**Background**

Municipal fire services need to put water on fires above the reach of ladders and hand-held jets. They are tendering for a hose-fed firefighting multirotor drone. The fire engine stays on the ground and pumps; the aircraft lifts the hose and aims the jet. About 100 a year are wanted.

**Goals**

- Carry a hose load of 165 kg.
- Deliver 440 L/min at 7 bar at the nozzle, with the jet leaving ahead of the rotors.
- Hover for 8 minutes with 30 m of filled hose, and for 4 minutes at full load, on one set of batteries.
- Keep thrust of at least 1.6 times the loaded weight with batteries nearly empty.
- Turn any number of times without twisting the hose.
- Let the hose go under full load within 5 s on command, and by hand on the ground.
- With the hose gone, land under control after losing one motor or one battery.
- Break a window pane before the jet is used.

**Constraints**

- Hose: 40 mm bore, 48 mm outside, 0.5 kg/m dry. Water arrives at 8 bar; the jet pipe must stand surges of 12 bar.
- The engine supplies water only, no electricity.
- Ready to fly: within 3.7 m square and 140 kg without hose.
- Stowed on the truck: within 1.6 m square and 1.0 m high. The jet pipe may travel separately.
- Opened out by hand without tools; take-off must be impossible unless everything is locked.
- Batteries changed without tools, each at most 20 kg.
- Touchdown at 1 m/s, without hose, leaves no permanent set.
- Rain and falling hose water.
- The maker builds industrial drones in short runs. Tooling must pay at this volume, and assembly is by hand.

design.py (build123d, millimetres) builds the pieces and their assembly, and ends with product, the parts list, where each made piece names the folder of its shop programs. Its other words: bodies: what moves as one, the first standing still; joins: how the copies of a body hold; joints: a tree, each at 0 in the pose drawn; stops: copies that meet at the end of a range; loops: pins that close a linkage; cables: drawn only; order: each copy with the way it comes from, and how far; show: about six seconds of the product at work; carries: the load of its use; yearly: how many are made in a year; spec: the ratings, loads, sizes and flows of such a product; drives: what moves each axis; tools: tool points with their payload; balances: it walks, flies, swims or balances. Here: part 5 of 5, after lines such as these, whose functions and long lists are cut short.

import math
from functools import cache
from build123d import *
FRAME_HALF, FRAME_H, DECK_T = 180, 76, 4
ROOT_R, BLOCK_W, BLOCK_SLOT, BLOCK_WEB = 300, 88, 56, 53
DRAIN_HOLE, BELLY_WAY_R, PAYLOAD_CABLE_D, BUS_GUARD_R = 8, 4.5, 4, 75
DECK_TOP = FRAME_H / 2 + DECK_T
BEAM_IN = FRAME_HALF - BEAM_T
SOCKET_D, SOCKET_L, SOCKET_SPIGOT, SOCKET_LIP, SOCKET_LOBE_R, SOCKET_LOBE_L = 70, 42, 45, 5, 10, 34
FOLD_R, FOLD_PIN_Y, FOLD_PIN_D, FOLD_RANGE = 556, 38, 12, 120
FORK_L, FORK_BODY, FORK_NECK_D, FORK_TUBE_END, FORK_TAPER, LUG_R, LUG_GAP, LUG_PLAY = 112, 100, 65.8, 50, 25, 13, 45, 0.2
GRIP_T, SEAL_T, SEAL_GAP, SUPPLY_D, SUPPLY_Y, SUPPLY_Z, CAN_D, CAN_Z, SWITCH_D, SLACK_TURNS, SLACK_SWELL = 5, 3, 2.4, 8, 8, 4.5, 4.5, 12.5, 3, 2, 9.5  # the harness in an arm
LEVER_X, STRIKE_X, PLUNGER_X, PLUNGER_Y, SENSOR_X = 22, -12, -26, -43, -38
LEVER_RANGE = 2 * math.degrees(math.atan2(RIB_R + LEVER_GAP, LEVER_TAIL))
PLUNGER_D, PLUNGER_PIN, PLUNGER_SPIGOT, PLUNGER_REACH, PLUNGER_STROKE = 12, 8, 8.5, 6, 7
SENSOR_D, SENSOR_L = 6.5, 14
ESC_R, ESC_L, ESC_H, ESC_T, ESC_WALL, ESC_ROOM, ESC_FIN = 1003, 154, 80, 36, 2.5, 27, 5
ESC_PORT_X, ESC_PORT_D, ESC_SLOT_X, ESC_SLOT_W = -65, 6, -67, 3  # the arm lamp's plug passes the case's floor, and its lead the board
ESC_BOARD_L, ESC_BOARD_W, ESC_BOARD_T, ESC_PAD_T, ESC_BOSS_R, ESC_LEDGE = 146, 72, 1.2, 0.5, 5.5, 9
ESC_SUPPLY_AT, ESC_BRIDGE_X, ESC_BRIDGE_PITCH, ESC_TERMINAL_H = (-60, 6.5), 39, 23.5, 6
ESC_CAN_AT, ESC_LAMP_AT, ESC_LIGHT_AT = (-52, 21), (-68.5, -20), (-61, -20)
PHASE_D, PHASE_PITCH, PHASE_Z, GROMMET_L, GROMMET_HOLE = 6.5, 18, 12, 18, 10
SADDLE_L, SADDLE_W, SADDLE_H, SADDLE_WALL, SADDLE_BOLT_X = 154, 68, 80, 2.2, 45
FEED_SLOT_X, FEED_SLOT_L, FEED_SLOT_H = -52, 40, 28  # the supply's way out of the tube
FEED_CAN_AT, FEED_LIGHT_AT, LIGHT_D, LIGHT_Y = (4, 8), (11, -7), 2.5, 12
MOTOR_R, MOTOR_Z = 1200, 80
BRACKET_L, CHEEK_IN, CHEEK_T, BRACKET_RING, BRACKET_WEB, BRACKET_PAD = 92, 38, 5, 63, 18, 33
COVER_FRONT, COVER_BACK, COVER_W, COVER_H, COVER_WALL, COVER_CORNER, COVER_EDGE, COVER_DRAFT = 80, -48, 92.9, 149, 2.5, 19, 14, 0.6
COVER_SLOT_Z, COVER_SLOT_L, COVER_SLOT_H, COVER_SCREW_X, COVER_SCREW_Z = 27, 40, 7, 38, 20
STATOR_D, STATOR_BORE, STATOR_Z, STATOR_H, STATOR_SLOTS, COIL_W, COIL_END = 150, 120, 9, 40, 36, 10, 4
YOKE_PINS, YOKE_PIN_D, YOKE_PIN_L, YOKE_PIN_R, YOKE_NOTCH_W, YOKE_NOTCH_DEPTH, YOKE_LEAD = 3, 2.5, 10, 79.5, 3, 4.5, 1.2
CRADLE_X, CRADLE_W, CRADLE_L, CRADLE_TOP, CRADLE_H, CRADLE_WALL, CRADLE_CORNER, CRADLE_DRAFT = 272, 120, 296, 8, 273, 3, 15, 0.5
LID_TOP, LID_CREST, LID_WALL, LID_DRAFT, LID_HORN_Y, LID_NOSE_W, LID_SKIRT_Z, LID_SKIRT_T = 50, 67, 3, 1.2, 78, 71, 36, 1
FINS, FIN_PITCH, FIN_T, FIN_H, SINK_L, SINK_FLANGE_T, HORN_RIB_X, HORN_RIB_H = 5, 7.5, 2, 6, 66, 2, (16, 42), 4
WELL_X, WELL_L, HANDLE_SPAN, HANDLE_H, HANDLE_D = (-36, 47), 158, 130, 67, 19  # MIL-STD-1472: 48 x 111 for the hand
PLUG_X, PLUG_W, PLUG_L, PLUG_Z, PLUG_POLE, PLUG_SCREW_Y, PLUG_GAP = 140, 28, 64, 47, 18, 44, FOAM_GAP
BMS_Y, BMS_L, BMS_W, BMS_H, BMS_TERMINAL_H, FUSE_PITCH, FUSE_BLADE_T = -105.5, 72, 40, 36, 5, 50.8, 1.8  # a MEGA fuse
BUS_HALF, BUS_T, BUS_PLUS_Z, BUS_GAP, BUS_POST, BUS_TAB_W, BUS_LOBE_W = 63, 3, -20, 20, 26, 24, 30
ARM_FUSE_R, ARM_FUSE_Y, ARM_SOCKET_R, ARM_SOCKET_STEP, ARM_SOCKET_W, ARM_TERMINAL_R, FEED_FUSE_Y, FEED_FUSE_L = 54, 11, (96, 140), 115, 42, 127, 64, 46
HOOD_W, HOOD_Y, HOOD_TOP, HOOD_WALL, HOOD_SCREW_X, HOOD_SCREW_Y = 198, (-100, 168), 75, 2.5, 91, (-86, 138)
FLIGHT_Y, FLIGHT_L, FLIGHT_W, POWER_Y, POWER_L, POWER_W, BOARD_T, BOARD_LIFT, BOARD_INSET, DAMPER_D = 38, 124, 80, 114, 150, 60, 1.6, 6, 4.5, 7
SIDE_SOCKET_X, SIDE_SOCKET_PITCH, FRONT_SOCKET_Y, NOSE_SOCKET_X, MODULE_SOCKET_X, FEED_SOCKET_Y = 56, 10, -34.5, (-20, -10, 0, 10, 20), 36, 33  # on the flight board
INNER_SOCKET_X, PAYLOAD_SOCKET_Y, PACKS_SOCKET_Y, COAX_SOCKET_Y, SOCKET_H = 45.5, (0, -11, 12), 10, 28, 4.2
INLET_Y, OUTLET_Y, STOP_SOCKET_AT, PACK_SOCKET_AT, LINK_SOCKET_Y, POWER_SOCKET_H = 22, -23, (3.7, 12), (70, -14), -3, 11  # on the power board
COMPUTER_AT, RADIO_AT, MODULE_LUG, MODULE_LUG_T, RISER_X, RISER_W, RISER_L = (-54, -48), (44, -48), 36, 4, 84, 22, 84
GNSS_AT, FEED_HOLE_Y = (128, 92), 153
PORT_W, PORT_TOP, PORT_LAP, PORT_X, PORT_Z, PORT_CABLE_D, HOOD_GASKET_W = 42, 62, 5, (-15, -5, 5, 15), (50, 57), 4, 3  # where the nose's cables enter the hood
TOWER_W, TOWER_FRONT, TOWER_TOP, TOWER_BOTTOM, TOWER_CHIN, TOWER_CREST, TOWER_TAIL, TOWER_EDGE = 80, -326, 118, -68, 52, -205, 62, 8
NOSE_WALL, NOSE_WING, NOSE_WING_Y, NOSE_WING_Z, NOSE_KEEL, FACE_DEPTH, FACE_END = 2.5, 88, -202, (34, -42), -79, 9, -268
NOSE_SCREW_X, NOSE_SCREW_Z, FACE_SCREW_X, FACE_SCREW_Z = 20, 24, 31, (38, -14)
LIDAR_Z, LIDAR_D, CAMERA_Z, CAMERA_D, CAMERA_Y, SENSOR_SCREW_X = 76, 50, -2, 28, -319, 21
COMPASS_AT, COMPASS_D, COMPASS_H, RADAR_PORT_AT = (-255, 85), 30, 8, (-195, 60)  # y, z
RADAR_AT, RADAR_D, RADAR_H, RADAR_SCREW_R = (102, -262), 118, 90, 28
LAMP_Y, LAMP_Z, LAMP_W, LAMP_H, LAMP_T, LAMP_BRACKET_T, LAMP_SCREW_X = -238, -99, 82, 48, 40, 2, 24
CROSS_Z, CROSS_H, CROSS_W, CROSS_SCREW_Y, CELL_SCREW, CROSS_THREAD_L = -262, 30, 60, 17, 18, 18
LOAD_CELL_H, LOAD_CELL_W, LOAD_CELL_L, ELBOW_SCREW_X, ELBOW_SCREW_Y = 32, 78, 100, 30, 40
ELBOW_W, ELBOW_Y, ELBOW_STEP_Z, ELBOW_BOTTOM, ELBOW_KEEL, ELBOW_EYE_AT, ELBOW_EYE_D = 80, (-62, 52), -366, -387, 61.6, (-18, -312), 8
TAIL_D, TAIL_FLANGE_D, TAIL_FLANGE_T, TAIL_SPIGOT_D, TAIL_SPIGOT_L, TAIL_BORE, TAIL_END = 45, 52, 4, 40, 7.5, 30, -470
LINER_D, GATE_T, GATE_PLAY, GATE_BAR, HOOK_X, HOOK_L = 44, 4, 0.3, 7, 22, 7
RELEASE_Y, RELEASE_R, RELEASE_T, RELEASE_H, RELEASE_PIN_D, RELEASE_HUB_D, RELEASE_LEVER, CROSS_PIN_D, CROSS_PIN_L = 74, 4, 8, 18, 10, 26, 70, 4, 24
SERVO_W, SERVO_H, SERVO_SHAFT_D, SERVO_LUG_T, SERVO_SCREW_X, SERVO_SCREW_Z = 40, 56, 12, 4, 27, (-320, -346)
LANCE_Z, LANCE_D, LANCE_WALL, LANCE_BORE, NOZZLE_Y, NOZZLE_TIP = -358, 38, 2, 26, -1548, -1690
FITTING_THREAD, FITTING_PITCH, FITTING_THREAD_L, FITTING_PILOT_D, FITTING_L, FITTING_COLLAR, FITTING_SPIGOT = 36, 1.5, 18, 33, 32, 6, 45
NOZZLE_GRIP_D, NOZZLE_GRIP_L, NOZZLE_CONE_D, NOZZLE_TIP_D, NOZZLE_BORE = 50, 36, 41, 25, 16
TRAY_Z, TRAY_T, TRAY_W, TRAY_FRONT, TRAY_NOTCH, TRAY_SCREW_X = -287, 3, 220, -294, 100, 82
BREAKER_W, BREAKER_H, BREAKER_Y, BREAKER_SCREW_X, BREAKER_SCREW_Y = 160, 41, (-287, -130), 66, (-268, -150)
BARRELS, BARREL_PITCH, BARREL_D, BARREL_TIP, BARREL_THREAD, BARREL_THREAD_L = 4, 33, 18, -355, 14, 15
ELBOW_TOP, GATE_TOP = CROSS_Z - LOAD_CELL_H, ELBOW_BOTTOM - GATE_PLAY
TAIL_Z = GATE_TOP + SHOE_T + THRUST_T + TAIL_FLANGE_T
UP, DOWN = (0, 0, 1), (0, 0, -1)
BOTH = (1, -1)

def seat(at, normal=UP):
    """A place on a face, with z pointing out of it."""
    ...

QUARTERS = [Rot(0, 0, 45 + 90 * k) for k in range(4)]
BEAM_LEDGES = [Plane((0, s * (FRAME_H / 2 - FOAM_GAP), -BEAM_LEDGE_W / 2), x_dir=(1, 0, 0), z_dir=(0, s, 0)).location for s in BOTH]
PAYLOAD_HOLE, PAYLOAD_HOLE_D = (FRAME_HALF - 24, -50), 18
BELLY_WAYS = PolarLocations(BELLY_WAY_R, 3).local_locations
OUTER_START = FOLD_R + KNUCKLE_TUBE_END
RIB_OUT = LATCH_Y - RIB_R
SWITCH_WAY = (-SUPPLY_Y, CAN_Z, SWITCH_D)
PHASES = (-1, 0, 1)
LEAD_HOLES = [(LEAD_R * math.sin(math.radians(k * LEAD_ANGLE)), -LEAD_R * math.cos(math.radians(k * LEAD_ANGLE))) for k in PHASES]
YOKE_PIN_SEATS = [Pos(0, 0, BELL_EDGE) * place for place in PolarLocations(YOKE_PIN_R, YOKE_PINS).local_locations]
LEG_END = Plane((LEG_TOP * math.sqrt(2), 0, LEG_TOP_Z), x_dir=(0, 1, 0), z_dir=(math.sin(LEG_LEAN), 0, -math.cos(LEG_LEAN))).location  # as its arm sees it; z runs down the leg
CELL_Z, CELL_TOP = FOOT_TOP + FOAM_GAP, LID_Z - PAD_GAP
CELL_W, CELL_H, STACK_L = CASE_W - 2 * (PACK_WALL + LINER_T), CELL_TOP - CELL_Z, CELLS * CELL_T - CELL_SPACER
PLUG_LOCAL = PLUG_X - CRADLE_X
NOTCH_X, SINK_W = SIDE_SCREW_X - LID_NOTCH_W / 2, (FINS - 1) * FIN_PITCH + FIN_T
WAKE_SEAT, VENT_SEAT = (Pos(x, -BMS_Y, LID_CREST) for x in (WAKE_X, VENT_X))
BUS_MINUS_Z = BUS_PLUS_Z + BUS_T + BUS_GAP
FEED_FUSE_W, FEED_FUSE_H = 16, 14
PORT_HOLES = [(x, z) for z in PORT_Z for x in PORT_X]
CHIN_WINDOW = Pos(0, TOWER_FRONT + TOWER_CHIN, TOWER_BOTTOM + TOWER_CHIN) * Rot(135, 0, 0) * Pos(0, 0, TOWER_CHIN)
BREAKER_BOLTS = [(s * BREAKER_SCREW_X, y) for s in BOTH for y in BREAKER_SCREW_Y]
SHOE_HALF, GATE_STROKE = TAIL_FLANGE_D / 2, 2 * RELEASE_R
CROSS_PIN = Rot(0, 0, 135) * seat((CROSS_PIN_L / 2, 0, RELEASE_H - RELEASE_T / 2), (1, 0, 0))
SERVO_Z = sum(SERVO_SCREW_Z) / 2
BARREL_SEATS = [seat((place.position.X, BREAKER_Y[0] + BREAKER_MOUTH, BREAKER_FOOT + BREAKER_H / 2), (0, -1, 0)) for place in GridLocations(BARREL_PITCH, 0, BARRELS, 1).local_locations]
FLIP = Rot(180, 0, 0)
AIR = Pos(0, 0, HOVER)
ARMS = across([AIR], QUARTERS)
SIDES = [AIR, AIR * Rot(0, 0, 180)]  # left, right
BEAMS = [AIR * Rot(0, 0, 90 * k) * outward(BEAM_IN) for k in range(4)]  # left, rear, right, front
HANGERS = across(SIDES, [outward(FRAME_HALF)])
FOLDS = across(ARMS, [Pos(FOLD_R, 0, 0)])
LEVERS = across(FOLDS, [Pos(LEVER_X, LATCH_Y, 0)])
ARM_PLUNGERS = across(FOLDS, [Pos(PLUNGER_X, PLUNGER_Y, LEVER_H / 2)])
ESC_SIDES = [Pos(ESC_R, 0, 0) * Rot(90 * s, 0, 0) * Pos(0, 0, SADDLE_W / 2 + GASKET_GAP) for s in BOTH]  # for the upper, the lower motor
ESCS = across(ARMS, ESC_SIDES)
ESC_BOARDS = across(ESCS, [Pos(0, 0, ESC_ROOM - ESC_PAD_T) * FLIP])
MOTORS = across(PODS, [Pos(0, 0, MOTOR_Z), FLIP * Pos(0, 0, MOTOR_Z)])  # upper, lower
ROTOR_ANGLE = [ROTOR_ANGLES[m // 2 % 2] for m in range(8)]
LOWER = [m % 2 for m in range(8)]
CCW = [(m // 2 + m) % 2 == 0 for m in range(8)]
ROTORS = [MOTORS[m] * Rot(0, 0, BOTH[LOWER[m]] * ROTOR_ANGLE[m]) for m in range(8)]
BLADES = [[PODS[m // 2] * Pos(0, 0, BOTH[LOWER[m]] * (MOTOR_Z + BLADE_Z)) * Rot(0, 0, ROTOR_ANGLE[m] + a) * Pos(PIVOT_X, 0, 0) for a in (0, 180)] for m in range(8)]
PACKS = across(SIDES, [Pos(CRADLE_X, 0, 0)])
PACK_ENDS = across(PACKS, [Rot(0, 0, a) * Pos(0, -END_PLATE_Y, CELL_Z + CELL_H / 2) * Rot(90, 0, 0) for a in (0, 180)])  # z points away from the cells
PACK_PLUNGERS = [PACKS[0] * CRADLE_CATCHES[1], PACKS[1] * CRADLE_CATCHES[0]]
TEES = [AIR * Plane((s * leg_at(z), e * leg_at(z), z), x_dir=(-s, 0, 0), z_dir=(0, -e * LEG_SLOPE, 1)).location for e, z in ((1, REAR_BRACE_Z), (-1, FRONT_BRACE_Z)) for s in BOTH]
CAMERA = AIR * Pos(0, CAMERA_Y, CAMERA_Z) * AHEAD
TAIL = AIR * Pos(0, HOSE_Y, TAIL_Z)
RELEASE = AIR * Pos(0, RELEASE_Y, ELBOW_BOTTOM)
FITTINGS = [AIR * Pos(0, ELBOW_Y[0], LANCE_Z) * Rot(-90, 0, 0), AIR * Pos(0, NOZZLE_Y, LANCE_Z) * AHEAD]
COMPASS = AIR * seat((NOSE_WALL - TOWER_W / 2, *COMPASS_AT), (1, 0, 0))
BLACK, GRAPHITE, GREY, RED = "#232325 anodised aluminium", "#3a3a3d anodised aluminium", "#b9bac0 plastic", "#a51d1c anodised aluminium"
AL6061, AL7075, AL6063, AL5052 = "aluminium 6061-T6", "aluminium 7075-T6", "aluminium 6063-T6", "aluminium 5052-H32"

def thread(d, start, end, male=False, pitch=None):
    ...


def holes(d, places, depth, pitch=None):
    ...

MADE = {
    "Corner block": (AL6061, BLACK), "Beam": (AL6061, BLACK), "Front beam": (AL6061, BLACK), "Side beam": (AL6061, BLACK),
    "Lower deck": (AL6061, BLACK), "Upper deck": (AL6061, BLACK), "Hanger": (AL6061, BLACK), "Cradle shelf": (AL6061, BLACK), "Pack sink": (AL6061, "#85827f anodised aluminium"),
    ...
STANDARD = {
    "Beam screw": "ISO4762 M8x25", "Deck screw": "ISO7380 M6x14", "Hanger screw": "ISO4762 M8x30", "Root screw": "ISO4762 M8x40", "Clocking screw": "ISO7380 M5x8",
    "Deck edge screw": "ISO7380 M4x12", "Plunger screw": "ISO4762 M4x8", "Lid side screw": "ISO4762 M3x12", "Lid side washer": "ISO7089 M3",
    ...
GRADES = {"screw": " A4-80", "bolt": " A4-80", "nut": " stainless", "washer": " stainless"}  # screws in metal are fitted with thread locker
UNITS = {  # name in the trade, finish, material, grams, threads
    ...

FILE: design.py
    "Breaker case": ("window breaker for four tubes, 12 V", BLACK, AL6061, 1100,
                     holes(5, [seat((x, y, 0), DOWN) for x, y in BREAKER_BOLTS], 9) + holes(BARREL_THREAD, BARREL_SEATS, BARREL_THREAD_L + 3, 1)),
    "Breaker tube": ("screw-in window breaker tube M14 x 1", "#b8622a paint", AL6061, 55, [thread(BARREL_THREAD, (0, 0, 0), (0, 0, -BARREL_THREAD_L), True, 1)])}

pieces = {name: {"folder": name.lower().replace(" ", "_"), "material": material, "finish": finish} for name, (material, finish) in MADE.items()}
pieces |= {name: {"bought": standard + GRADES.get(name.split()[-1], "")} for name, standard in STANDARD.items()}
pieces |= {name: dict(zip(("bought", "finish", "material", "grams", "threads"), unit)) for name, unit in UNITS.items()}
pieces["Ferrule"]["set"] = True
pieces["Disc spring"]["flexible"] = True
pieces["Lance fitting"]["threads"] = [thread(FITTING_THREAD, (0, 0, 3), (0, 0, FITTING_THREAD_L - 2), True, FITTING_PITCH)]
pieces["Nozzle"]["threads"] = [thread(FITTING_THREAD, (0, 0, 0), (0, 0, -FITTING_THREAD_L), False, FITTING_PITCH)]
pieces["Elbow"]["threads"] = [thread(FITTING_THREAD, (0, ELBOW_Y[0], LANCE_Z - ELBOW_TOP), (0, ELBOW_Y[0] + FITTING_THREAD_L, LANCE_Z - ELBOW_TOP), False, FITTING_PITCH)]


def of(name, k=0, count=1):
    """The copies of a piece that belong to the k-th arm, motor or pack."""
    return [f"{name}-{k * count + i + 1}" for i in range(count)]


def one(name, k=0):
    return f"{name}-{k + 1}"


def gather(k, counts):
    return [copy for name, count in counts.items() for copy in of(name, k, count)]


def point(frame, at=(0, 0, 0)):
    return [round(v, 3) for v in (frame * Pos(*at)).position]

def way(frame, direction):
    return [round(v, 6) for v in (Location((0, 0, 0), frame.orientation) * Pos(*direction)).position.normalized()]


OUT, IN, LEFT, RIGHT = (1, 0, 0), (-1, 0, 0), (0, 1, 0), (0, -1, 0)  # on an arm
ARM = [f"arm {k + 1}" for k in range(4)]
ROTOR = [f"{('upper', 'lower')[LOWER[m]]} rotor {m // 2 + 1}" for m in range(8)]
BLADE = [of("Blade CCW" if CCW[m] else "Blade CW", m // 2, 2) for m in range(8)]
BLADE_JOINT = [[f"{ROTOR[m]} blade {j + 1}" for j in range(2)] for m in range(8)]
PACK = ["left pack", "right pack"]
BEAM_COPIES = ("Side beam-1", "Beam-1", "Side beam-2", "Front beam-1")
BLADE_RANGE, HOSE_DROP = 92, 25

bodies = {"frame": ["Lower deck-1"], "camera": ["Camera ball-1"], "hose": ["Swivel tail-1", "Tail seal-1", "Thrust washer-1", "Shoe clip-1", "Ferrule-1", "Hose-1"],
          "shoe": ["Hose shoe-1"], "gate": ["Gate-1"], "release": ["Servo shaft-1", "Release crank-1", "Crank pin-1", "Cross pin-1"]}
joins = [[f"{a}-1", f"{b}-1", how] for a, b, how in (
    ("Nose face", "Ground camera", "glue"), ("Nose", "Compass", "glue"), ("Upper deck", "Hood gasket", "glue"), ("Nose", "Port seal", "glue"), ("Lance ring", "Ring sleeve", "glue"),
    ("Elbow", "Swivel liner", "glue"), ("Swivel tail", "Thrust washer", "glue"), ("Hose", "Ferrule", "crimp"), ("Hose", "Swivel tail", "crimp"),
    ("Release crank", "Crank pin", "press"), ("Release crank", "Cross pin", "press"), ("Upper deck", "Deck grommet", "glue"), ("Lower deck", "Bus guard", "glue"),
    ("Lower deck", "Belly seal", "press"), ("Nose", "Radar grommet", "press"))]
joins += [[a, b, "glue"] for k in range(2) for a, b in ((one("Hatch", k), one("Drain valve", k)), (one("Hatch", k), one("Hatch gasket", k)), (one("Pack socket", k), one("Socket gasket", k)))]
joins += [[beam_copy, gasket, "glue"] for k, beam_copy in enumerate(BEAM_COPIES) for gasket in of("Deck gasket", k, 2)]
joins += [["Nose-1", copy, "glue"] for copy in of("Side window", 0, 2)] + [["Lance-1", copy, "glue"] for copy in of("Lance fitting", 0, 2)]
joins += [[one(half, k), held, "glue"] for k in range(4) for half in ("Tee half", "Tee cap") for held in (one("Leg loop", k % 2), ("Rear brace-1", "Front brace-1")[k // 2])]
joints = [
    {"name": "camera tilt", "type": "hinge", "on": "frame", "moves": "camera", "at": point(CAMERA), "axis": [1, 0, 0], "range": [-30, 90]},  # past 60 the lens is parked behind the face
    {"name": "release", "type": "hinge", "on": "frame", "moves": "release", "at": point(RELEASE), "axis": UP, "range": [0, 180]},
    {"name": "gate", "type": "slide", "on": "frame", "moves": "gate", "at": point(TAIL), "axis": [0, 1, 0], "range": [0, GATE_STROKE]},
    {"name": "hose drop", "type": "slide", "on": "frame", "moves": "shoe", "at": point(TAIL), "axis": DOWN, "range": [0, HOSE_DROP], "comes_out": True,
     "after": {"release": 180}, "holds_by": ["Gate-1", "Hose shoe-1"]},
    {"name": "swivel", "type": "hinge", "on": "shoe", "moves": "hose", "at": point(TAIL), "axis": DOWN}]
loops = [{"between": ["gate", "release"], "type": "slot", "at": point(RELEASE, (0, -RELEASE_R, -GATE_T / 2)), "axis": UP, "along": [1, 0, 0]}]
drives = [{"joint": "camera tilt", "by": ["Camera case-1", "Camera ball-1"], "rated": 0.05, "peak": 0.1, "speed": 60},
          {"joint": "release", "by": ["Servo case-1", "Servo shaft-1"], "rated": 10, "peak": 20, "speed": 45}]
stops = []


def plunger(name, on, k, place):
    """Its own spring holds it in."""
    bodies[name] = [one("Plunger pin", k)]
    joints.append({"name": name, "type": "slide", "on": on, "moves": name, "at": point(place), "axis": way(place, UP), "range": [0, PLUNGER_STROKE],
                   "holds_by": [one("Plunger body", k), one("Plunger pin", k)]})


def stowed(k):
    """Both rotors of an arm with their hubs across it and their blades swung back along it."""
    return {name: angle for m in (2 * k, 2 * k + 1) for name, angle in ((ROTOR[m], 90 - ROTOR_ANGLE[m]), (BLADE_JOINT[m][0], 90), (BLADE_JOINT[m][1], -90))}


for k in range(4):
    latch, safety, fold = f"latch {k + 1}", f"safety {k + 1}", f"fold {k + 1}"
    bodies[ARM[k]] = gather(k, {
        "Knuckle": 1, "Knuckle screw": 1, "Cable grip": 1, "Fold bush": 2, "Lever pin": 1, "Collar": 2, "Collar screw": 2, "Outer tube": 1, "Saddle": 1, "Saddle bolt": 1, "Saddle nut": 1, "Controller case": 2,
        "Thermal pad": 2, "Controller board": 2, "Controller board screw": 12, "Phase grommet": 2, "Arm lamp": 2, "Controller screw": 8, "Pod bracket": 1, "Pod bolt": 1,
        "Pod nut": 1, "Pod cover": 1, "Cover screw": 4, "Position light": 1, "Motor base": 2, "Motor screw": 8, "Stator": 2, "Bearing outer": 4,
        "Controller gasket": 2, "Feed seal": 2, "Tube plug": 1})
    bodies[latch] = gather(k, {"Lever": 1, "Plunger body": 1, "Plunger screw": 1})
    joins += [[one(a, k), one(b, k), how] for a, b, how in (
        ("Corner block", "Root seal", "press"), ("Outer tube", "Tube plug", "press"), ("Root socket", "Inner tube", "glue"), ("Fork", "Inner tube", "glue"), ("Fork", "Latch sensor", "glue"), ("Knuckle", "Lever pin", "press"),
        ("Knuckle", "Cable grip", "press"), ("Knuckle", "Outer tube", "glue"), ("Saddle", "Outer tube", "glue"), ("Pod bracket", "Outer tube", "glue"), ("Pod cover", "Position light", "glue"))]
    joins += [[one("Knuckle", k), bush, "press"] for bush in of("Fold bush", k, 2)] + [[one("Knuckle", k), collar, "clamp"] for collar in of("Collar", k, 2)]
    joins += [[one("Corner block", k), pin, "press"] for pin in of("Deck dowel", k, 4)]
    joints += [
        {"name": fold, "type": "hinge", "on": "frame", "moves": ARM[k], "at": point(FOLDS[k], (0, FOLD_PIN_Y, 0)), "axis": UP, "range": [0, FOLD_RANGE],
         "after": {safety: PLUNGER_STROKE, latch: 30, **stowed(k)}, "holds_by": [one("Lever", k), one("Strike pin", k)]},  # folded, the friction of its springs holds it
        {"name": latch, "type": "hinge", "on": ARM[k], "moves": latch, "at": point(LEVERS[k]), "axis": UP, "range": [0, round(LEVER_RANGE, 1)],
         "after": {safety: PLUNGER_STROKE}, "holds_by": [one("Plunger pin", k), one("Fork", k)]}]
    plunger(safety, latch, k, ARM_PLUNGERS[k])
    stops += [{"joint": fold, "at": end, "between": [one("Knuckle", k), one("Fork", k)]} for end in (0, FOLD_RANGE)]
    stops.append({"joint": latch, "at": round(LEVER_RANGE, 1), "between": [one("Lever", k), one("Knuckle", k)]})

for m in range(8):
    bodies[ROTOR[m]] = gather(m, {"Shaft": 1, "Bearing inner": 2, "Bearing spacer": 1, "Retainer": 1, "Retainer screw": 1, "Bell": 1, "Yoke": 1, "Yoke pin": YOKE_PINS, "Magnet set": 1, "Fan cap": 1, "Cap screw": 3,
                                  "Hub": 1, "Hub plate": 1, "Hub screw": 4, "Pivot screw": 2, "Blade washer": 4, "Disc spring": 2})
    joins += [[one(a, m), one(b, m), how] for a, b, how in (
        ("Motor base", "Stator", "glue"), ("Bell", "Shaft", "press"), ("Bell", "Yoke", "press"), ("Bell", "Yoke", "glue"), ("Yoke", "Magnet set", "glue"),
        ("Controller case", "Phase grommet", "glue"), ("Controller case", "Arm lamp", "glue"), ("Controller case", "Thermal pad", "glue"))]
    joins += [[one("Bell", m), pin, "press"] for pin in of("Yoke pin", m, YOKE_PINS)] + [[one("Saddle", m // 2), one("Feed seal", m), "press"]]
    joins += [[one("Motor base", m), ring, "press"] for ring in of("Bearing outer", m, 2)] + [[one("Shaft", m), ring, "press"] for ring in of("Bearing inner", m, 2)]
    joints.append({"name": ROTOR[m], "type": "hinge", "on": ARM[m // 2], "moves": ROTOR[m], "at": point(MOTORS[m]), "axis": UP})
    drives.append({"joint": ROTOR[m], "by": [one("Stator", m), one("Magnet set", m)], "rated": 35, "peak": 70, "speed": 14400})
    for j, name in enumerate(BLADE_JOINT[m]):
        bodies[name] = [BLADE[m][j]]
        joints.append({"name": name, "type": "hinge", "on": ROTOR[m], "moves": name, "at": point(BLADES[m][j]), "axis": UP, "range": [-BLADE_RANGE, BLADE_RANGE],
                       "holds_by": [of("Blade washer", m, 4)[2 * j + LOWER[m]], BLADE[m][j]]})  # the disc spring presses on it

for k, name in enumerate(PACK):
    bodies[name] = gather(k, {"Pack case": 1, "Pack foot": 1, "Foot screw": 4, "Cell stack": 1, "Pack controller": 1, "Pack lid": 1, "Lid screw": 4, "Lid washer": 4, "Pack plug": 1,
                              "Pack handle": 1, "Handle screw": 2, "Handle washer": 2, "Cell pad": 1, "Cell liner": 2, "End pad": 2, "End plate": 2, "Cell guard": 1, "Top pad": 1,
                              "Pack gasket": 1, "Fuse": 1, "Fuse screw": 2, "Lid side screw": 4, "Lid side washer": 4, "Pack sink": 1, "Wake button": 1, "Wake button nut": 1,
                              "Pack vent": 1, "Pack vent nut": 1})
    joins += [[one(a, k), one(b, k), "glue"] for a, b in (("Pack foot", "Cell pad"), ("Cell pad", "Cell stack"), ("Pack lid", "Pack sink"), ("Pack lid", "Pack plug"),
                                                           ("Pack sink", "Pack controller"), ("Pack case", "Pack foot"), ("Cell stack", "Cell guard"), ("Cell guard", "Top pad"))]
    joins += [[one("Cell stack", k), pad, "glue"] for pad in of("Cell liner", k, 2) + of("End pad", k, 2)]
    joins += [[one("Pack case", k), liner, "glue"] for liner in of("Cell liner", k, 2)]
    joins += [[plate, pad, "glue"] for plate, pad in zip(of("End plate", k, 2), of("End pad", k, 2))]
    joins.append([one("Cradle", k), one("Catch insert", k), "press"])  # knurled, and set in hot
    plunger(f"{name} catch", "frame", 4 + k, PACK_PLUNGERS[k])
    joints.append({"name": name, "type": "slide", "on": "frame", "moves": name, "at": point(PACKS[k]), "axis": UP, "range": [0, CRADLE_H], "comes_out": True,
                   "after": {f"{name} catch": PLUNGER_STROKE}, "holds_by": [one("Plunger pin", 4 + k), one("Pack case", k)]})

# Supply rails and what they feed
#   Main bus, 54 to 75.6 V: two 18S packs in parallel, each through its own 600 A fuse, 500 A solid-state switch, 3 x 20 straps and blind-mate plug, whose socket is bolted to the busbars.
#     Each of the eight controllers has a 175 A fuse on the plus busbar and a pair of 16 mm2 wires from its arm's socket: 92 A in that hover, 290 A for seconds.
#   Motors: three 12 mm2 leads from screw terminals on each controller's MOSFET bridge to its stator, 179 A in that hover and 398 A at full thrust; no brake.
#     Three shunt amplifiers and three phase dividers give the rotor's angle.
#   12 V, 10 A: three fused 40 W converters on the power board, fed from the busbars through a 10 A fuse and 1.5 mm2 wires. The flight board passes it on, through a resettable fuse for each,
#     to the computer, radio, pilot camera, compass, load cell, release servo, latch sensors, LiDAR, radar, flood lamp and window breaker: 96 W with the servo running.
#     If a converter fails, switches shed the last four. That leaves 54 W with the servo running, of the 80 W that remain, and the pilot keeps his video.
#   10 V, 0.5 A: a reserve converter with a fuse of its own, which feeds the flight processor alone, so that no outside load can reset it.
#   5 V: the ground camera, by USB from the computer. 3.3 V: processors, CAN, inertial sensors and, through their coaxial cables, the satellite antennas.
#   12 V, 0.5 A on each controller board: gate drivers, arm lamp and position light.
#   Control: one shielded cable from the flight board to each controller, with the CAN bus and a PWM line of its own as a fall-back; CAN through the power board to both packs.
#     Each controller isolates both, and the packs their CAN. The signal ground meets the main bus at one point, on the power board, so that no motor current can take it.
#   Video: Ethernet from the LiDAR and the pilot camera to the computer, and from that to the radio.
#   Stop: each pack feeds an enable loop through a cable and a break contact of its own. Pressed, both packs switch the main bus off.
#     It isolates the aircraft on the ground; turning rotors are stopped by radio.
#   Start: each pack's controller runs from its own cells. It precharges and switches on only when its wake button is held for 2 s with the loop shut; putting a pack in, or resetting
#     the stop, switches nothing on. The rotors then stay still until the pilot arms them by radio.
#   Plugs, lugs, the balance leads, the signal pins' wires in a pack and the braided sleeve round an arm's harness aren't drawn

cables = []


def cable(d, finish, *runs):
    """runs: a body, the frame that the points are given in, and (point, direction) pairs."""
    cables.append({"d": d, "finish": f"{finish} rubber", "through": [[body, point(frame, at), way(frame, heading)] for body, frame, *points in runs for at, heading in points]})


def side_socket(k, lane):
    """Where an arm's two controllers and its latch sensor plug into the flight board."""
    sx, sy = (round(math.copysign(1, v)) for v in way(ARMS[k], OUT)[:2])
    return sx * SIDE_SOCKET_X, sy * (lane + 0.5) * SIDE_SOCKET_PITCH


def plugged(x, y, heading, board_y=FLIGHT_Y, high=SOCKET_H):
    """A cable's end in a socket of a board, coming down along a heading."""
    return (x, board_y + y, BOARD_TOP + high), (*heading, -1)


def over_the_edge(riser, x, y, top=67):
    """Up through the deck at x = riser, and in an arch down into a socket of the flight board."""
    r, inward = abs(riser - x) / 2, math.copysign(1, -x)
    return ((riser, FLIGHT_Y + y, 39), UP), ((riser, FLIGHT_Y + y, top - r), UP), (((riser + x) / 2, FLIGHT_Y + y, top), (inward, 0, 0)), plugged(x, y, (0.1 * inward, 0))


def to_flight_board(k, lane):
    """From an arm's root up through the deck to its socket."""
    x, y = side_socket(k, lane)
    sy, riser = math.copysign(1, y), math.copysign(RISER_X + 6 - 6 * lane, x)
    return "frame", AIR, ((riser, FLIGHT_Y + y + sy * 18, 22), (0, -sy, 0)), *over_the_edge(riser, x, y)


def coiled(y, z):
    """Loose turns in the inner tube; they pay out 85 as the arm folds, and draw the cable back in."""
    start, end = ROOT_R - SOCKET_SPIGOT, FOLD_R - FORK_TUBE_END

    def at(t):
        r, angle = math.hypot(y, z) + SLACK_SWELL * math.sin(math.pi * t) ** 2, math.atan2(z, y) + SLACK_TURNS * (math.tau * t - math.sin(math.tau * t))
        return Vector(start + t * (end - start), r * math.cos(angle), r * math.sin(angle))

    return [(tuple(at(k / 16)), tuple(at(k / 16 + 0.001) - at(k / 16 - 0.001))) for k in range(17)]


def through_feed_seal(x, z):
    return [((FEED_R + x, y, z), LEFT) for y in (SADDLE_W / 2 - GRIP_T, SADDLE_W / 2)]


def reverse(run):
    body, frame, *points = run
    return (body, frame, *[(at, tuple(-v for v in heading)) for at, heading in reversed(points)])


BOARD_TOP = DECK_TOP + BOARD_LIFT + BOARD_T
FEED_R, SOCKET_Z, TERMINAL_TOP = ESC_R + FEED_SLOT_X, BUS_PLUS_Z + BUS_T + BUS_GAP / 2, ESC_BOARD_T + ESC_TERMINAL_H
for m in range(8):
    k, arm, side = m // 2, ARM[m // 2], BOTH[1 - LOWER[m]]
    half = ARMS[k] * (Rot() if LOWER[m] else FLIP)  # its +y is this controller's side
    for colour, z in (("red", SUPPLY_Z), ("black", -SUPPLY_Z)):
        cable(SUPPLY_D, colour, ("frame", ARMS[k], ((ARM_SOCKET_R[1], side * 9, SOCKET_Z + side * z), OUT)),
              ("frame", half, *coiled(SUPPLY_Y, z)),
              (arm, half, ((OUTER_START - GRIP_T, SUPPLY_Y, z), OUT), ((ESC_R + ESC_SUPPLY_AT[0] - 24, SUPPLY_Y, z), OUT), ((ESC_R + ESC_SUPPLY_AT[0], SUPPLY_Y + 24, z), LEFT)),
              (arm, ESC_BOARDS[m], ((ESC_SUPPLY_AT[0], math.copysign(ESC_SUPPLY_AT[1], z), TERMINAL_TOP), DOWN)))
    cable(CAN_D, "black", reverse(to_flight_board(k, LOWER[m])), ("frame", ARMS[k], ((ARM_SOCKET_R[1] + 6, side * 18, 19), (1, 0, -0.3))),
          ("frame", half, ((ROOT_R - BLOCK_WEB - 50, 16, 12), OUT), *coiled(SUPPLY_Y, CAN_Z)),
          (arm, half, ((OUTER_START - GRIP_T, SUPPLY_Y, CAN_Z), OUT), ((FEED_R - 20, SUPPLY_Y, CAN_Z), OUT), *through_feed_seal(*FEED_CAN_AT)),
          (arm, ESC_BOARDS[m], ((*ESC_CAN_AT, ESC_BOARD_T + SOCKET_H), (0, 0.5, -1))))
    for j, (x, y) in zip(PHASES, LEAD_HOLES):
        lane, end = -j * PHASE_PITCH, ESC_L / 2
        cable(PHASE_D, "black",
              (arm, half * FLIP * ESC_SIDES[0], ((ESC_BRIDGE_X, -j * ESC_BRIDGE_PITCH, ESC_ROOM - ESC_PAD_T - TERMINAL_TOP - PHASE_D / 2), OUT), ((end - 4, lane, PHASE_Z), OUT), ((end + GROMMET_L, lane, PHASE_Z), OUT)),
              (arm, MOTORS[m], ((-48 + 2 * j, -57, 9 - 8 * j - MOTOR_Z), (1, -0.1, 0.4)), ((x, y, -14), UP), ((x, y, STATOR_Z - COIL_END), UP)))
    cable(2, "black", (arm, ESC_BOARDS[m], ((*ESC_LAMP_AT, ESC_BOARD_T + SOCKET_H), UP), ((ESC_SLOT_X, ESC_LAMP_AT[1] / 2, 15), LEFT), ((ESC_SLOT_X, 0, ESC_BOARD_T + SOCKET_H), DOWN)),
          (arm, ESCS[m], ((ESC_SLOT_X, 0, ESC_T - ESC_FIN), UP)))
    cable(LIGHT_D, "black", (arm, half, ((MOTOR_R + COVER_FRONT - COVER_WALL - 5, LIGHT_Y, side * COVER_SLOT_Z), IN), ((MOTOR_R + BRACKET_L / 2, LIGHT_Y, 0), IN),
                             ((FEED_R + 28, LIGHT_Y, FEED_LIGHT_AT[1]), IN), *through_feed_seal(*FEED_LIGHT_AT)), (arm, ESC_BOARDS[m], ((*ESC_LIGHT_AT, ESC_BOARD_T + SOCKET_H), DOWN)))
for k in range(4):
    cable(SWITCH_D, "black", reverse(to_flight_board(k, 2)), ("frame", ARMS[k], ((ROOT_R - BLOCK_WEB - 50, -4, 20), OUT), *coiled(*SWITCH_WAY[:2]),
          ((FOLD_R + SENSOR_X, -27, 0), RIGHT), ((FOLD_R + SENSOR_X, RIB_OUT + SENSOR_L, 0), RIGHT)))
STRAP_T, STRAP_X, STRAP_Z, BMS_BOTTOM = 3, (WELL_X[0] - NOTCH_X) / 2, 57, LID_CREST - LID_WALL - SINK_FLANGE_T - BMS_H
for name, frame in zip(PACK, PACKS):  # flat straps; three of them pass between the lid's inboard wall and its well
    cable(STRAP_T, "red", (name, frame, ((FUSE_PITCH / 2, 5 - STACK_L / 2, CELL_TOP), UP), ((FUSE_PITCH / 2, BMS_Y - 8, BMS_BOTTOM - BMS_TERMINAL_H - FUSE_BLADE_T), (0, 0.7, 1))))
    cable(STRAP_T, "black", (name, frame, ((-25, STACK_L / 2 - 5, CELL_TOP), UP), ((-32, 104, 17), (-1, -1.5, 0)), ((STRAP_X, WELL_L / 2, 17), RIGHT), ((STRAP_X, -WELL_L / 2, 17), RIGHT),
                             ((-33, BMS_Y + 12, BMS_BOTTOM), (0.6, -0.4, 1))))
    cable(2, "black", (name, frame, (point(WAKE_SEAT, (0, 0, -18)), DOWN), ((STRAP_X, WELL_L / 2 + LID_WALL, 23), RIGHT), ((STRAP_X, -WELL_L / 2 - LID_WALL, 23), RIGHT),
                       ((-33, BMS_Y + 17, BMS_BOTTOM), (0.6, -0.4, 1))))  # wake button
    for colour, y, z in (("red", -PLUG_POLE, BMS_BOTTOM + 8), ("black", PLUG_POLE, BMS_BOTTOM + 3)):
        rise = STRAP_Z - 3 * STRAP_T
        cable(STRAP_T, colour, (name, frame, ((-BMS_L / 2, BMS_Y + 5, z), (-1, 1, 0)), ((STRAP_X, -WELL_L / 2 - LID_WALL, z), LEFT), ((STRAP_X, y - rise + z, z), LEFT), ((STRAP_X, y, rise), UP),
                                ((STRAP_X - 3 * STRAP_T, y, STRAP_Z), IN), ((PLUG_LOCAL + PLUG_W / 2, y, STRAP_Z), IN)))
for s, colour, start in ((1, "red", [((0, FEED_FUSE_Y + FEED_FUSE_L - FEED_FUSE_W / 2, BUS_PLUS_Z + BUS_T + FEED_FUSE_H / 2), LEFT), ((10, 118, 6), (0, 0.3, 1)), ((8, 136, 23), LEFT)]),
                         (-1, "black", [(point(QUARTERS[1], (ARM_TERMINAL_R, -8, BUS_MINUS_Z + BUS_T + 1.5)), (1, 1, 0.3)), ((-18, 146, 19), (1, 0.3, 0))])):
    cable(3, colour, ("frame", AIR, *start, ((s * 2.5, FEED_HOLE_Y - 2.5, 36), UP), ((s * 2.5, FEED_HOLE_Y - 2.5, 52), UP), plugged(s * 2, INLET_Y, (0, -1.7), POWER_Y, POWER_SOCKET_H)))
    cable(3, colour, ("frame", AIR, ((s * 2, FLIGHT_Y + FEED_SOCKET_Y, BOARD_TOP + POWER_SOCKET_H), (0, 0.5, 1)), ((s * 2, FLIGHT_Y + FEED_SOCKET_Y + 10, 67), LEFT),
          plugged(s * 2, OUTLET_Y, (0, 0.5), POWER_Y, POWER_SOCKET_H)))  # 12 V
    cable(3, "black", ("frame", AIR, ((s * 3, FRAME_HALF - 40, 0), RIGHT), ((s * 3, FRAME_HALF - 52, 12), UP), ((s * 3, FRAME_HALF - 38, 24), LEFT), ((s * 2.5, FEED_HOLE_Y + 2.5, 36), UP),
          ((s * 2.5, FEED_HOLE_Y + 2.5, 56), UP), ((s * 3, FEED_HOLE_Y - 11, 68.5), RIGHT), plugged(s * STOP_SOCKET_AT[0], STOP_SOCKET_AT[1], (0, -0.2), POWER_Y)))  # stop button
    cable(3, "black", ("frame", AIR, ((s * (PLUG_X - PLUG_W / 2), 10, 30), (-s, 0, 0)), ((s * (RISER_X - 4), FLIGHT_Y + 35, 40), UP), ((s * (RISER_X - 8), FLIGHT_Y + 48, 62), (-0.4 * s, 1, 0)),
          plugged(s * PACK_SOCKET_AT[0], PACK_SOCKET_AT[1], (-0.2 * s, 0.5), POWER_Y)))  # a pack's enable loop and CAN
    cable(2.5, "black", ("frame", AIR, ((s * GNSS_AT[0], GNSS_AT[1], DECK_TOP - 8), DOWN), ((s * 108, 80, 20), (-s, -0.5, 0)), ((s * (RISER_X + 4), FLIGHT_Y + 30, 40), UP),
          ((s * (RISER_X - 16), FLIGHT_Y + 28, 58), (-s, 0, 0)), plugged(s * INNER_SOCKET_X, COAX_SOCKET_Y, (-3 * s, 0), high=2)))
    cable(2.5, "black", ("frame", AIR, ((s * NOSE_SCREW_X, BEAM_IN, NOSE_SCREW_Z), RIGHT), ((45 + s * 3, 100, 28), (0.3, -1, 0)), ((RISER_X + s * 3, 12, 28), RIGHT), ((RISER_X + s * 3, 0, 40), UP),
          ((RISER_X + s * 3, -16, 54), RIGHT), ((RADIO_AT[0] + 20, RADIO_AT[1] + 8 - s * 5, 53), IN)))
    cable(4, "black", ("frame", AIR, ((s * (MODULE_SOCKET_X + 4), COMPUTER_AT[1] + 30, 54), (0, 1, 0.3)), plugged(s * MODULE_SOCKET_X, FRONT_SOCKET_Y, (0, 2))))  # radio, computer
cable(3, "black", ("frame", AIR, ((-PACK_SOCKET_AT[0], POWER_Y + LINK_SOCKET_Y, BOARD_TOP + SOCKET_H), (0.2, -0.2, 1)), ((-58, POWER_Y - 14, 67), (0.7, -1, 0)), ((-44, FLIGHT_Y + 30, 67), RIGHT),
      plugged(-INNER_SOCKET_X, PACKS_SOCKET_Y, (0, -0.5))))  # the packs' CAN, and the 10 V reserve
LIDAR_BACK, CAMERA_BACK, COMPUTER_SIDE = TOWER_FRONT + NOSE_WALL + 38, CAMERA_Y + CAMERA_D / 2 + 8, COMPUTER_AT[0] + 28
for k, ((x, z), start) in enumerate(zip(PORT_HOLES, (
        [((-15, LIDAR_BACK, LIDAR_Z - 10), LEFT)],  # to the computer: LiDAR
        [((-5, CAMERA_BACK, CAMERA_Z - 5), LEFT)],  # pilot camera
        [(point(CHIN_WINDOW, (0, 0, -14)), way(CHIN_WINDOW, DOWN)), ((5, -260, 5), (0, 1, 1))],  # ground camera
        [((*RADAR_AT, FRAME_H / 2), UP), ((RADAR_AT[0] - 6, RADAR_AT[1] + 18, RADAR_PORT_AT[1]), (-0.3, 1, 0)), ((TOWER_W / 2 + 5, *RADAR_PORT_AT), IN),
         ((TOWER_W / 2 - 5, *RADAR_PORT_AT), IN)],  # to the flight board: radar
        [((-15, LIDAR_BACK, LIDAR_Z + 5), LEFT)],  # LiDAR
        [(point(AIR.inverse() * COMPASS, (0, 0, COMPASS_H)), (1, 0.5, 0))],  # compass
        [((5, CAMERA_BACK, CAMERA_Z + 5), LEFT)],  # pilot camera and tilt servo
        [((0, LAMP_Y, LAMP_Z + LAMP_H / 2), UP), ((0, LAMP_Y, TOWER_BOTTOM + 20), UP), ((15, LAMP_Y + 10, 20), UP)]))):  # flood lamp
    socket = NOSE_SOCKET_X[k - 4]
    end = [((COMPUTER_SIDE, HOOD_Y[0] + 38 + 12 * k, z), (-1, 0.5, 0))] if k < 3 else [((socket, -14, 60), LEFT), plugged(socket, FRONT_SOCKET_Y, (0, 1))]
    cable(PORT_CABLE_D, "black", ("frame", AIR, *start, ((x, -FRAME_HALF + 8, z), LEFT), ((x, HOOD_Y[0] + 14, z), LEFT), *end))
cable(4, "black", ("frame", AIR, ((COMPUTER_SIDE, -26, DECK_TOP + 4), OUT), ((RADIO_AT[0] - 20, -26, DECK_TOP + 4), OUT)))  # video to the radio
for lane, y, start in zip(BELLY_WAYS, PAYLOAD_SOCKET_Y, (
        [((LOAD_CELL_W / 2, 10, CROSS_Z - 12), OUT), ((120, -10, CROSS_Z - 12), (1, -0.6, 0)), ((PAYLOAD_HOLE[0] + 3, PAYLOAD_HOLE[1], CROSS_Z + 30), UP)],  # load cell
        [((60, BREAKER_Y[1], TRAY_Z + 25), LEFT), ((PAYLOAD_HOLE[0] - 3, PAYLOAD_HOLE[1] - 5, CROSS_Z + 70), UP)],  # window breaker
        [((SERVO_W / 2, RELEASE_Y, SERVO_Z + 18), OUT), ((115, 0, CROSS_Z - 30), (1, -1.2, 0.4)), ((PAYLOAD_HOLE[0] - 2, PAYLOAD_HOLE[1] + 2, CROSS_Z + 30), UP)])):  # release servo
    hole = [(point(Pos(*PAYLOAD_HOLE) * lane, (0, 0, z)), UP) for z in (-DECK_TOP - 20, -25)]
    cable(PAYLOAD_CABLE_D, "black", ("frame", AIR, *start, *hole, ((110, -42, 16 + lane.position.Y), (-1, 0.5, 0.1)), ((RISER_X - 6, FLIGHT_Y + y - 20, 18), LEFT), *over_the_edge(RISER_X - 6, INNER_SOCKET_X, y, 70)))

# Order of assembly

order = []


def put(names, frame=None, direction=UP, travel=20):
    names = [names] if isinstance(names, str) else names
    return {"put": names} if frame is None else {"put": names, "from": way(frame, direction), "travel": travel}


def group(name, *steps):
    order.append({"group": name, "steps": list(steps)})
    return f"@{name}"

def motor(m):
    frame, outer, inner = MOTORS[m], of("Bearing outer", m, 2), of("Bearing inner", m, 2)
    can = group(f"can {m + 1}", put(one("Yoke", m)), put(one("Magnet set", m), frame, UP, 55))
    rotor = group(f"bell {m + 1}", put(one("Bell", m)), put(one("Shaft", m), frame, UP, 85),
                  *[put(pin, ROTORS[m] * place, UP, 12) for pin, place in zip(of("Yoke pin", m, YOKE_PINS), YOKE_PIN_SEATS)], put(can, frame, DOWN, 60))
    return group(f"motor {m + 1}", put(one("Motor base", m)), put([outer[0], inner[0]], frame, DOWN, 40), put(one("Bearing spacer", m), frame, UP, 45), put([outer[1], inner[1]], frame),
                 put(one("Stator", m), frame, UP, 45), put(rotor, frame, UP, 60), put(one("Retainer", m), frame, DOWN, 30), put(one("Retainer screw", m), frame, DOWN, 40),
                 put(one("Fan cap", m), frame, UP, 30), put(of("Cap screw", m, 3), frame, UP, 25))


def controller(m):
    frame = ESCS[m]
    return group(f"controller {m + 1}", put(one("Controller case", m)), put(one("Arm lamp", m), frame), put(one("Thermal pad", m), frame, DOWN, 35), put(one("Controller board", m), frame, DOWN, 35),
                 put(of("Controller board screw", m, 6), frame, DOWN, 40), put(one("Phase grommet", m), frame, OUT))


def outer_arm(k):
    frame, pair = ARMS[k], (2 * k, 2 * k + 1)
    cover = group(f"cover {k + 1}", put(one("Pod cover", k)), put(one("Position light", k), frame, IN, 140))
    steps = [put(one("Knuckle", k)), *[put(bush, frame, (0, 0, s), 30) for bush, s in zip(of("Fold bush", k, 2), BOTH)],
             put(one("Cable grip", k), frame, IN, 50), put(one("Outer tube", k), frame, OUT, 80), put(one("Knuckle screw", k), frame),
             *[put(collar, frame, (0, s, 0), 45) for collar, s in zip(of("Collar", k, 2), BOTH)], *[put(screw, frame, (0, s, 0), 30) for screw, s in zip(of("Collar screw", k, 2), BOTH)],
             put(one("Saddle", k), frame, OUT, 330), put(one("Saddle bolt", k), frame, UP, 100), put(one("Saddle nut", k), frame, DOWN),
             put(one("Pod bracket", k), frame, OUT, 100), put(one("Pod bolt", k), frame, UP, 130), put(one("Pod nut", k), frame, DOWN, 60), put(one("Tube plug", k), frame, OUT)]
    for m in pair:
        screws = of("Motor screw", m, 4)
        steps += [put(motor(m), MOTORS[m], UP, 30), put(screws[:2], MOTORS[m], LEFT, 30), put(screws[2:], MOTORS[m], RIGHT, 30)]
    for m in pair:  # the leads of motor and supply are screwed to the board before its case is shut
        steps += [put(one("Feed seal", m), ESCS[m]), put(one("Controller gasket", m), ESCS[m]), put(controller(m), ESCS[m]), put(of("Controller screw", m, 4), ESCS[m], UP, 50)]
    screws = of("Cover screw", k, 4)
    return group(f"outer arm {k + 1}", *steps, put(cover, frame, OUT, 140), put(screws[:2], frame, LEFT), put(screws[2:], frame, RIGHT))


def propeller(m):
    frame, washers = MOTORS[m], of("Blade washer", m, 4)
    return group(f"propeller {m + 1}", put(one("Hub", m)), put(washers[1 - LOWER[m]::2], frame), put(BLADE[m], frame, UP, 30), put(washers[LOWER[m]::2], frame),
                 put(of("Disc spring", m, 2), frame), put(one("Hub plate", m), frame), put(of("Pivot screw", m, 2), frame, UP, 35))


def leg(k):
    """One loop with its tees and sockets; k = 0 is the left one."""
    steps = [put(one("Leg loop", k))]
    for tee, arm in (((0, 0), (2, 3)), ((1, 1), (3, 2)))[k]:
        end = ARMS[arm] * LEG_END
        steps += [put(one("Tee half", tee), TEES[tee], LEFT, 25), put(one("Tee cap", tee), TEES[tee], RIGHT, 25),
                  put(one("Leg socket", arm), end, DOWN, 60), put(one("Leg bolt", arm), end, OUT, 65), put(one("Leg nut", arm), end, IN)]
    return group(f"leg {k + 1}", *steps)


def pack(k):
    lid = group(f"lid {k + 1}", put(one("Pack lid", k)), put(one("Pack plug", k), AIR, DOWN, 25), put(one("Pack handle", k), AIR, UP, 60), put(of("Handle washer", k, 2), AIR, DOWN),
                put(of("Handle screw", k, 2), AIR, DOWN, 30), put(gather(k, {"Wake button": 1, "Pack vent": 1}), AIR, UP, 25), put(gather(k, {"Wake button nut": 1, "Pack vent nut": 1}), AIR, DOWN, 60),
                put(one("Pack sink", k), AIR, DOWN, 70), put(one("Pack controller", k), AIR, DOWN, 60), put(one("Fuse", k), AIR, DOWN, 30), put(of("Fuse screw", k, 2), AIR, DOWN, 40))
    cells = group(f"cells {k + 1}", put(one("Cell stack", k)),
                  *[put(copy, place) for name in ("End pad", "End plate") for copy, place in zip(of(name, k, 2), PACK_ENDS[2 * k:])], put(one("Cell guard", k), AIR), put(one("Top pad", k), AIR))
    return group(PACK[k], put(one("Pack foot", k)), put(one("Cell pad", k), AIR), put(one("Pack case", k), AIR), put(of("Foot screw", k, 4), AIR, DOWN), put(cells, AIR, UP, 280),
                 {**put(of("Cell liner", k, 2)), "in_place": "poured"}, put(one("Pack gasket", k), AIR), put(lid, AIR, UP, 50),
                 put(gather(k, {"Lid washer": 4, "Lid side washer": 4}), AIR, UP, 75), put(gather(k, {"Lid screw": 4, "Lid side screw": 4}), AIR, UP, 75))


def block(k):
    dowels = of("Deck dowel", k, 4)
    return group(f"block {k + 1}", put(one("Corner block", k)), put(dowels[::2], AIR), put(dowels[1::2], AIR, DOWN))


def frame_side(k):
    return group(f"side {k + 1}", put(BEAM_COPIES[k]), *[put(gasket, BEAMS[k] * ledge) for gasket, ledge in zip(of("Deck gasket", k, 2), BEAM_LEDGES)])


AFT, FORE = LEFT, RIGHT  # on the frame
terminals, deck_screws, bar_screws, clocks = of("Terminal screw", 0, 16), of("Deck screw", 0, 18), of("Busbar screw", 0, 5), of("Clocking screw", 0, 8)
busbars = group("busbars", put("Plus busbar-1"), put(of("Arm fuse", 0, 8), AIR), put(of("Fuse bolt", 0, 8), AIR), put(of("Fuse nut", 0, 8), AIR, DOWN), put(of("Arm socket", 0, 4), AIR, DOWN, 45),
                put(terminals[:8], AIR), put("Feed fuse-1", AIR), put(bar_screws[4], AIR, DOWN), put("Minus busbar-1", AIR), put(terminals[8:12], AIR), put(of("Pack socket", 0, 2), AIR, UP, 30), put(of("Socket gasket", 0, 2), AIR),
                put(terminals[12:], AIR, DOWN))
deck = group("deck", put("Upper deck-1"), put(of("Standoff", 0, 4) + of("Board damper", 0, 4), AIR), put("Deck grommet-1", AIR), put("Hood gasket-1", AIR))
gear = group("landing gear", put(leg(0)), put(["Rear brace-1", "Front brace-1"], AIR, IN, 70), put(leg(1), AIR, IN, 70),
             *[put(of(name, k, 2), TEES[k], side, 25) for k in range(4) for name, side in (("Tee screw", LEFT), ("Tee nut", RIGHT))])
hose_end = group("hose end", put("Hose-1"), put("Ferrule-1", AIR, UP, 45))
hose = group("hose", put("Swivel tail-1"), {**put("Tail seal-1"), "in_place": "opened"}, put("Thrust washer-1", AIR, DOWN, 100), put("Hose shoe-1", AIR, DOWN, 100),
             {**put("Shoe clip-1"), "in_place": "wound"}, put(hose_end, AIR, DOWN, 50))  # O-rings are stretched over the end
servo = group("servo", put(["Servo case-1", "Servo shaft-1"]), put("Release crank-1", AIR, DOWN), put("Cross pin-1", RELEASE * CROSS_PIN, UP, 25), put("Crank pin-1", AIR, DOWN))
ring = group("ring", put("Lance ring-1"), put("Ring sleeve-1", AIR, FORE, 45))
mount = group("elbow", put("Load cell-1"), put("Elbow-1", AIR, DOWN), put(of("Elbow screw", 0, 4), AIR, UP, 50), put("Cross beam-1", AIR), put(of("Load cell screw", 0, 4), AIR, UP, 50),
              put("Swivel liner-1", AIR, DOWN), put("Keeper-1", AIR, DOWN, 30), put(of("Keeper screw", 0, 4), AIR, DOWN, 45))
lance = group("lance", put("Lance-1"), *[put(one("Lance fitting", k), FITTINGS[k], UP, 55) for k in range(2)], {**put(of("Lance seal", 0, 2)), "in_place": "opened"})
breaker = group("breaker", put("Breaker case-1"), put(of("Breaker tube", 0, BARRELS), AIR, FORE, 40))
sensor_screws = of("Sensor screw", 0, 4)
face = group("face", put("Nose face-1"), put("Lidar-1", AIR, AFT, 45), put(["Camera case-1", "Camera ball-1"], AIR, AFT, 30), put(sensor_screws, AIR, FORE), put("Ground camera-1", CHIN_WINDOW))
nose = group("nose", put("Nose-1"), put("Compass-1", AIR, FORE, 90), put("Port seal-1", AIR, AFT), put("Radar grommet-1", AIR, OUT), put("Lamp bracket-1", AIR, DOWN), put(of("Lamp bracket screw", 0, 2), AIR, DOWN, 60))
edge_screws = of("Deck edge screw", 0, 16)
steps = [put("Lower deck-1"), put("Belly seal-1", AIR, DOWN), put("Bus guard-1", AIR), *[put(block(k), AIR) for k in range(4)], *[put(frame_side(k), AIR, UP, 85) for k in range(4)],
         put(edge_screws[8:], AIR, DOWN), put(of("Insulator", 0, 4), AIR, UP, 90), put(of("Insulator screw", 0, 4), AIR, DOWN), put(busbars, AIR, UP, 85),
         put(bar_screws[:4], AIR, UP, 70), put(of("Arm socket screw", 0, 8), AIR, DOWN), put("Deck post-1", AIR, UP, 85), put(deck_screws[-1], AIR, DOWN),
         put("Stop button-1", BEAMS[1], UP, 50), put("Stop button nut-1", BEAMS[1], DOWN, 40), put(of("Link antenna", 0, 2), BEAMS[1]),
         put(deck, AIR, UP, 30), put(deck_screws[:-1] + edge_screws[:8] + of("Socket screw", 0, 4), AIR), put(gear, AIR, DOWN), put(of("Leg socket screw", 0, 16), AIR, DOWN, 30),
         *[put(of("Beam screw", k, 4), BEAMS[2 * k + 1], UP, 35) for k in range(2)], put(["Flight board-1", "Power board-1", "Computer-1", "Radio-1"], AIR),
         put(of("Board screw", 0, 8) + of("Module screw", 0, 4), AIR, UP, 30), put("Hood-1", AIR, UP, 35), put(of("Hood screw", 0, 4), AIR, UP, 40), put(of("Satellite antenna", 0, 2), AIR)]
for k in range(2):
    steps += [put(one("Hanger", k), HANGERS[k], UP, 60), put(of("Hanger screw", k, 4), HANGERS[k], UP, 40)]
steps += [put(mount, AIR, DOWN, 40)]
for k in range(2):
    cradle = group(f"cradle {k + 1}", put(one("Cradle", k)), put(one("Catch insert", k), AIR, FORE),
                   put([one("Plunger body", 4 + k), one("Plunger pin", 4 + k)], AIR, FORE), put(one("Plunger screw", 4 + k), AIR, FORE, 30))
    steps += [put(one("Cradle shelf", k), HANGERS[k]), put(of("Cross beam screw", k, 2), HANGERS[k], UP, 35), put(cradle, HANGERS[k], UP, 60),
              put(of("Cradle screw", k, 6)[4:], HANGERS[k], DOWN, 40), {"put": of("Cradle screw", k, 6)[:4], "path": [[-60 * BOTH[k], 0, 0], [0, 0, -250]]}]
steps += [put(ring, AIR, DOWN), put("Tray post-1", AIR), put("Tray-1", AIR, FORE, 30), put(of("Clamp screw", 0, 2), AIR, UP, 60), put(of("Tray screw", 0, 2), AIR, FORE),
          put(breaker, AIR), put(of("Breaker screw", 0, 4), AIR, DOWN, 12), put(lance, AIR, FORE, 180), put("Nozzle-1", AIR, FORE, 40),
          put(nose, AIR, FORE, 90), put(of("Nose screw", 0, 4), AIR, FORE, 150), *[put(one("Side window", k), SIDES[k], OUT) for k in range(2)], put(face, AIR, FORE, 70),
          put(of("Face screw", 0, 4), AIR, FORE, 25), put("Flood lamp-1", AIR, FORE, 45),
          *[put(one("Lamp screw", k), SIDES[k], OUT) for k in range(2)], put("Radar-1", AIR, DOWN), put(of("Radar screw", 0, 3), AIR)]
for k, frame in enumerate(ARMS):
    inner = group(f"inner arm {k + 1}", put(one("Fork", k)), put(one("Inner tube", k), frame, IN, 70), put(clocks[k], frame), put(one("Strike pin", k), frame, UP, 75),
                  put(one("Strike screw", k), frame, OUT, 15), put(one("Latch sensor", k), frame, RIGHT))
    steps += [put(one("Root seal", k), frame, OUT, 55), put(one("Root socket", k), frame, OUT, 55), put(of("Root screw", k, 4), frame, OUT, 60), put(inner, frame, OUT, 90), put(clocks[4 + k], frame), put(outer_arm(k), frame, OUT, 40),
              put(one("Fold spring", k), frame), put(one("Fold pin", k), frame, UP, 95), put(one("Fold sleeve", k), frame, DOWN, 30), put(one("Fold nut", k), frame, DOWN),
              put(one("Lever", k), frame, RIGHT, 30), put(one("Lever pin", k), frame, UP, 80), put([one("Plunger body", k), one("Plunger pin", k)], frame, UP, 25), put(one("Plunger screw", k), frame, UP, 35)]
steps += [put(of("Hatch gasket", 0, 2), AIR, DOWN), put(of("Hatch", 0, 2), AIR, DOWN), put(of("Hatch screw", 0, 8) + of("Drain valve", 0, 2), AIR, DOWN)]
for m in range(8):
    steps += [put(propeller(m), MOTORS[m]), put(of("Hub screw", m, 4), MOTORS[m], UP, 55)]
steps += [{**put(pack(k), AIR, UP, 280), "aside": {one("Plunger pin", 4 + k): [0, -PLUNGER_STROKE, 0]}} for k in range(2)]
order += steps + [put("Gate-1", AIR, AFT, 110), {**put(hose, AIR, DOWN, 50), "aside": {"Gate-1": [0, GATE_STROKE, 0]}}, {"put": [servo], "path": [[0, 0, 6], [0, 50, 0]]}, put(of("Servo screw", 0, 4), AIR, AFT, 50)]

SPIN = {ROTOR[m]: 1 if CCW[m] else -1 for m in range(8)}
STOWED = {name: angle for k in range(4) for name, angle in stowed(k).items()}


def all_arms(joint, value):
    return {f"{joint} {k + 1}": value for k in range(4)}


product = {
    "name": "Hose-fed coaxial firefighting drone",
    "yearly": 100,
    "pieces": pieces, "bodies": bodies, "joins": joins, "joints": joints, "loops": loops, "stops": stops, "drives": drives, "cables": cables, "order": order,
    "tools": [{"on": "Elbow-1", "at": point(TAIL), "payload_kg": 165}],
    "balances": True,
    "carries": [{"on": ["Swivel tail-1"], "newtons": 1620}],
    "show": [
        {"move": {**STOWED, **all_arms("safety", PLUNGER_STROKE)}, "seconds": 0.6},
        {"move": all_arms("latch", 30), "seconds": 0.3},
        {"move": all_arms("fold", 110), "seconds": 1},
        {"move": all_arms("fold", 0), "seconds": 1},
        {"move": all_arms("latch", 0), "seconds": 0.3},
        {"move": {**dict.fromkeys(STOWED, 0), **all_arms("safety", 0)}, "seconds": 0.6},
        {"move": {**{name: 1080 * sense for name, sense in SPIN.items()}, "camera tilt": 60}, "seconds": 1.5, "steady": True, "light": True},
        {"move": {**{name: 2160 * sense for name, sense in SPIN.items()}, "camera tilt": 0, "release": 180}, "seconds": 1.5, "steady": True, "light": True},
        {"move": {**{name: 2520 * sense for name, sense in SPIN.items()}, "hose drop": HOSE_DROP}, "seconds": 0.5, "steady": True}],
    "spec": {
        "grams": 110000,
        "volts": 66.6, "watts": 49000,  # hovering with the full payload
        "flows": [{"of": "water", "bar": 8, "in": point(TAIL, (0, 0, TAIL_END - TAIL_Z + 5)), "out": point(AIR, (0, NOZZLE_TIP + 5, LANCE_Z)), "bore": NOZZLE_BORE - 1}],
        "work": [{"drive": "release", "by": "motor", "out": "gate", "travel": GATE_STROKE, "newtons": 1840, "rated": 10000}],
        "loads": [{"in": "Lance-1", "bar": 12}, {"on": "Swivel tail-1", "newtons": 2625, "way": DOWN}] + [{"on": one("Pod bracket", k), "newtons": 1470, "way": UP} for k in range(4)]}}
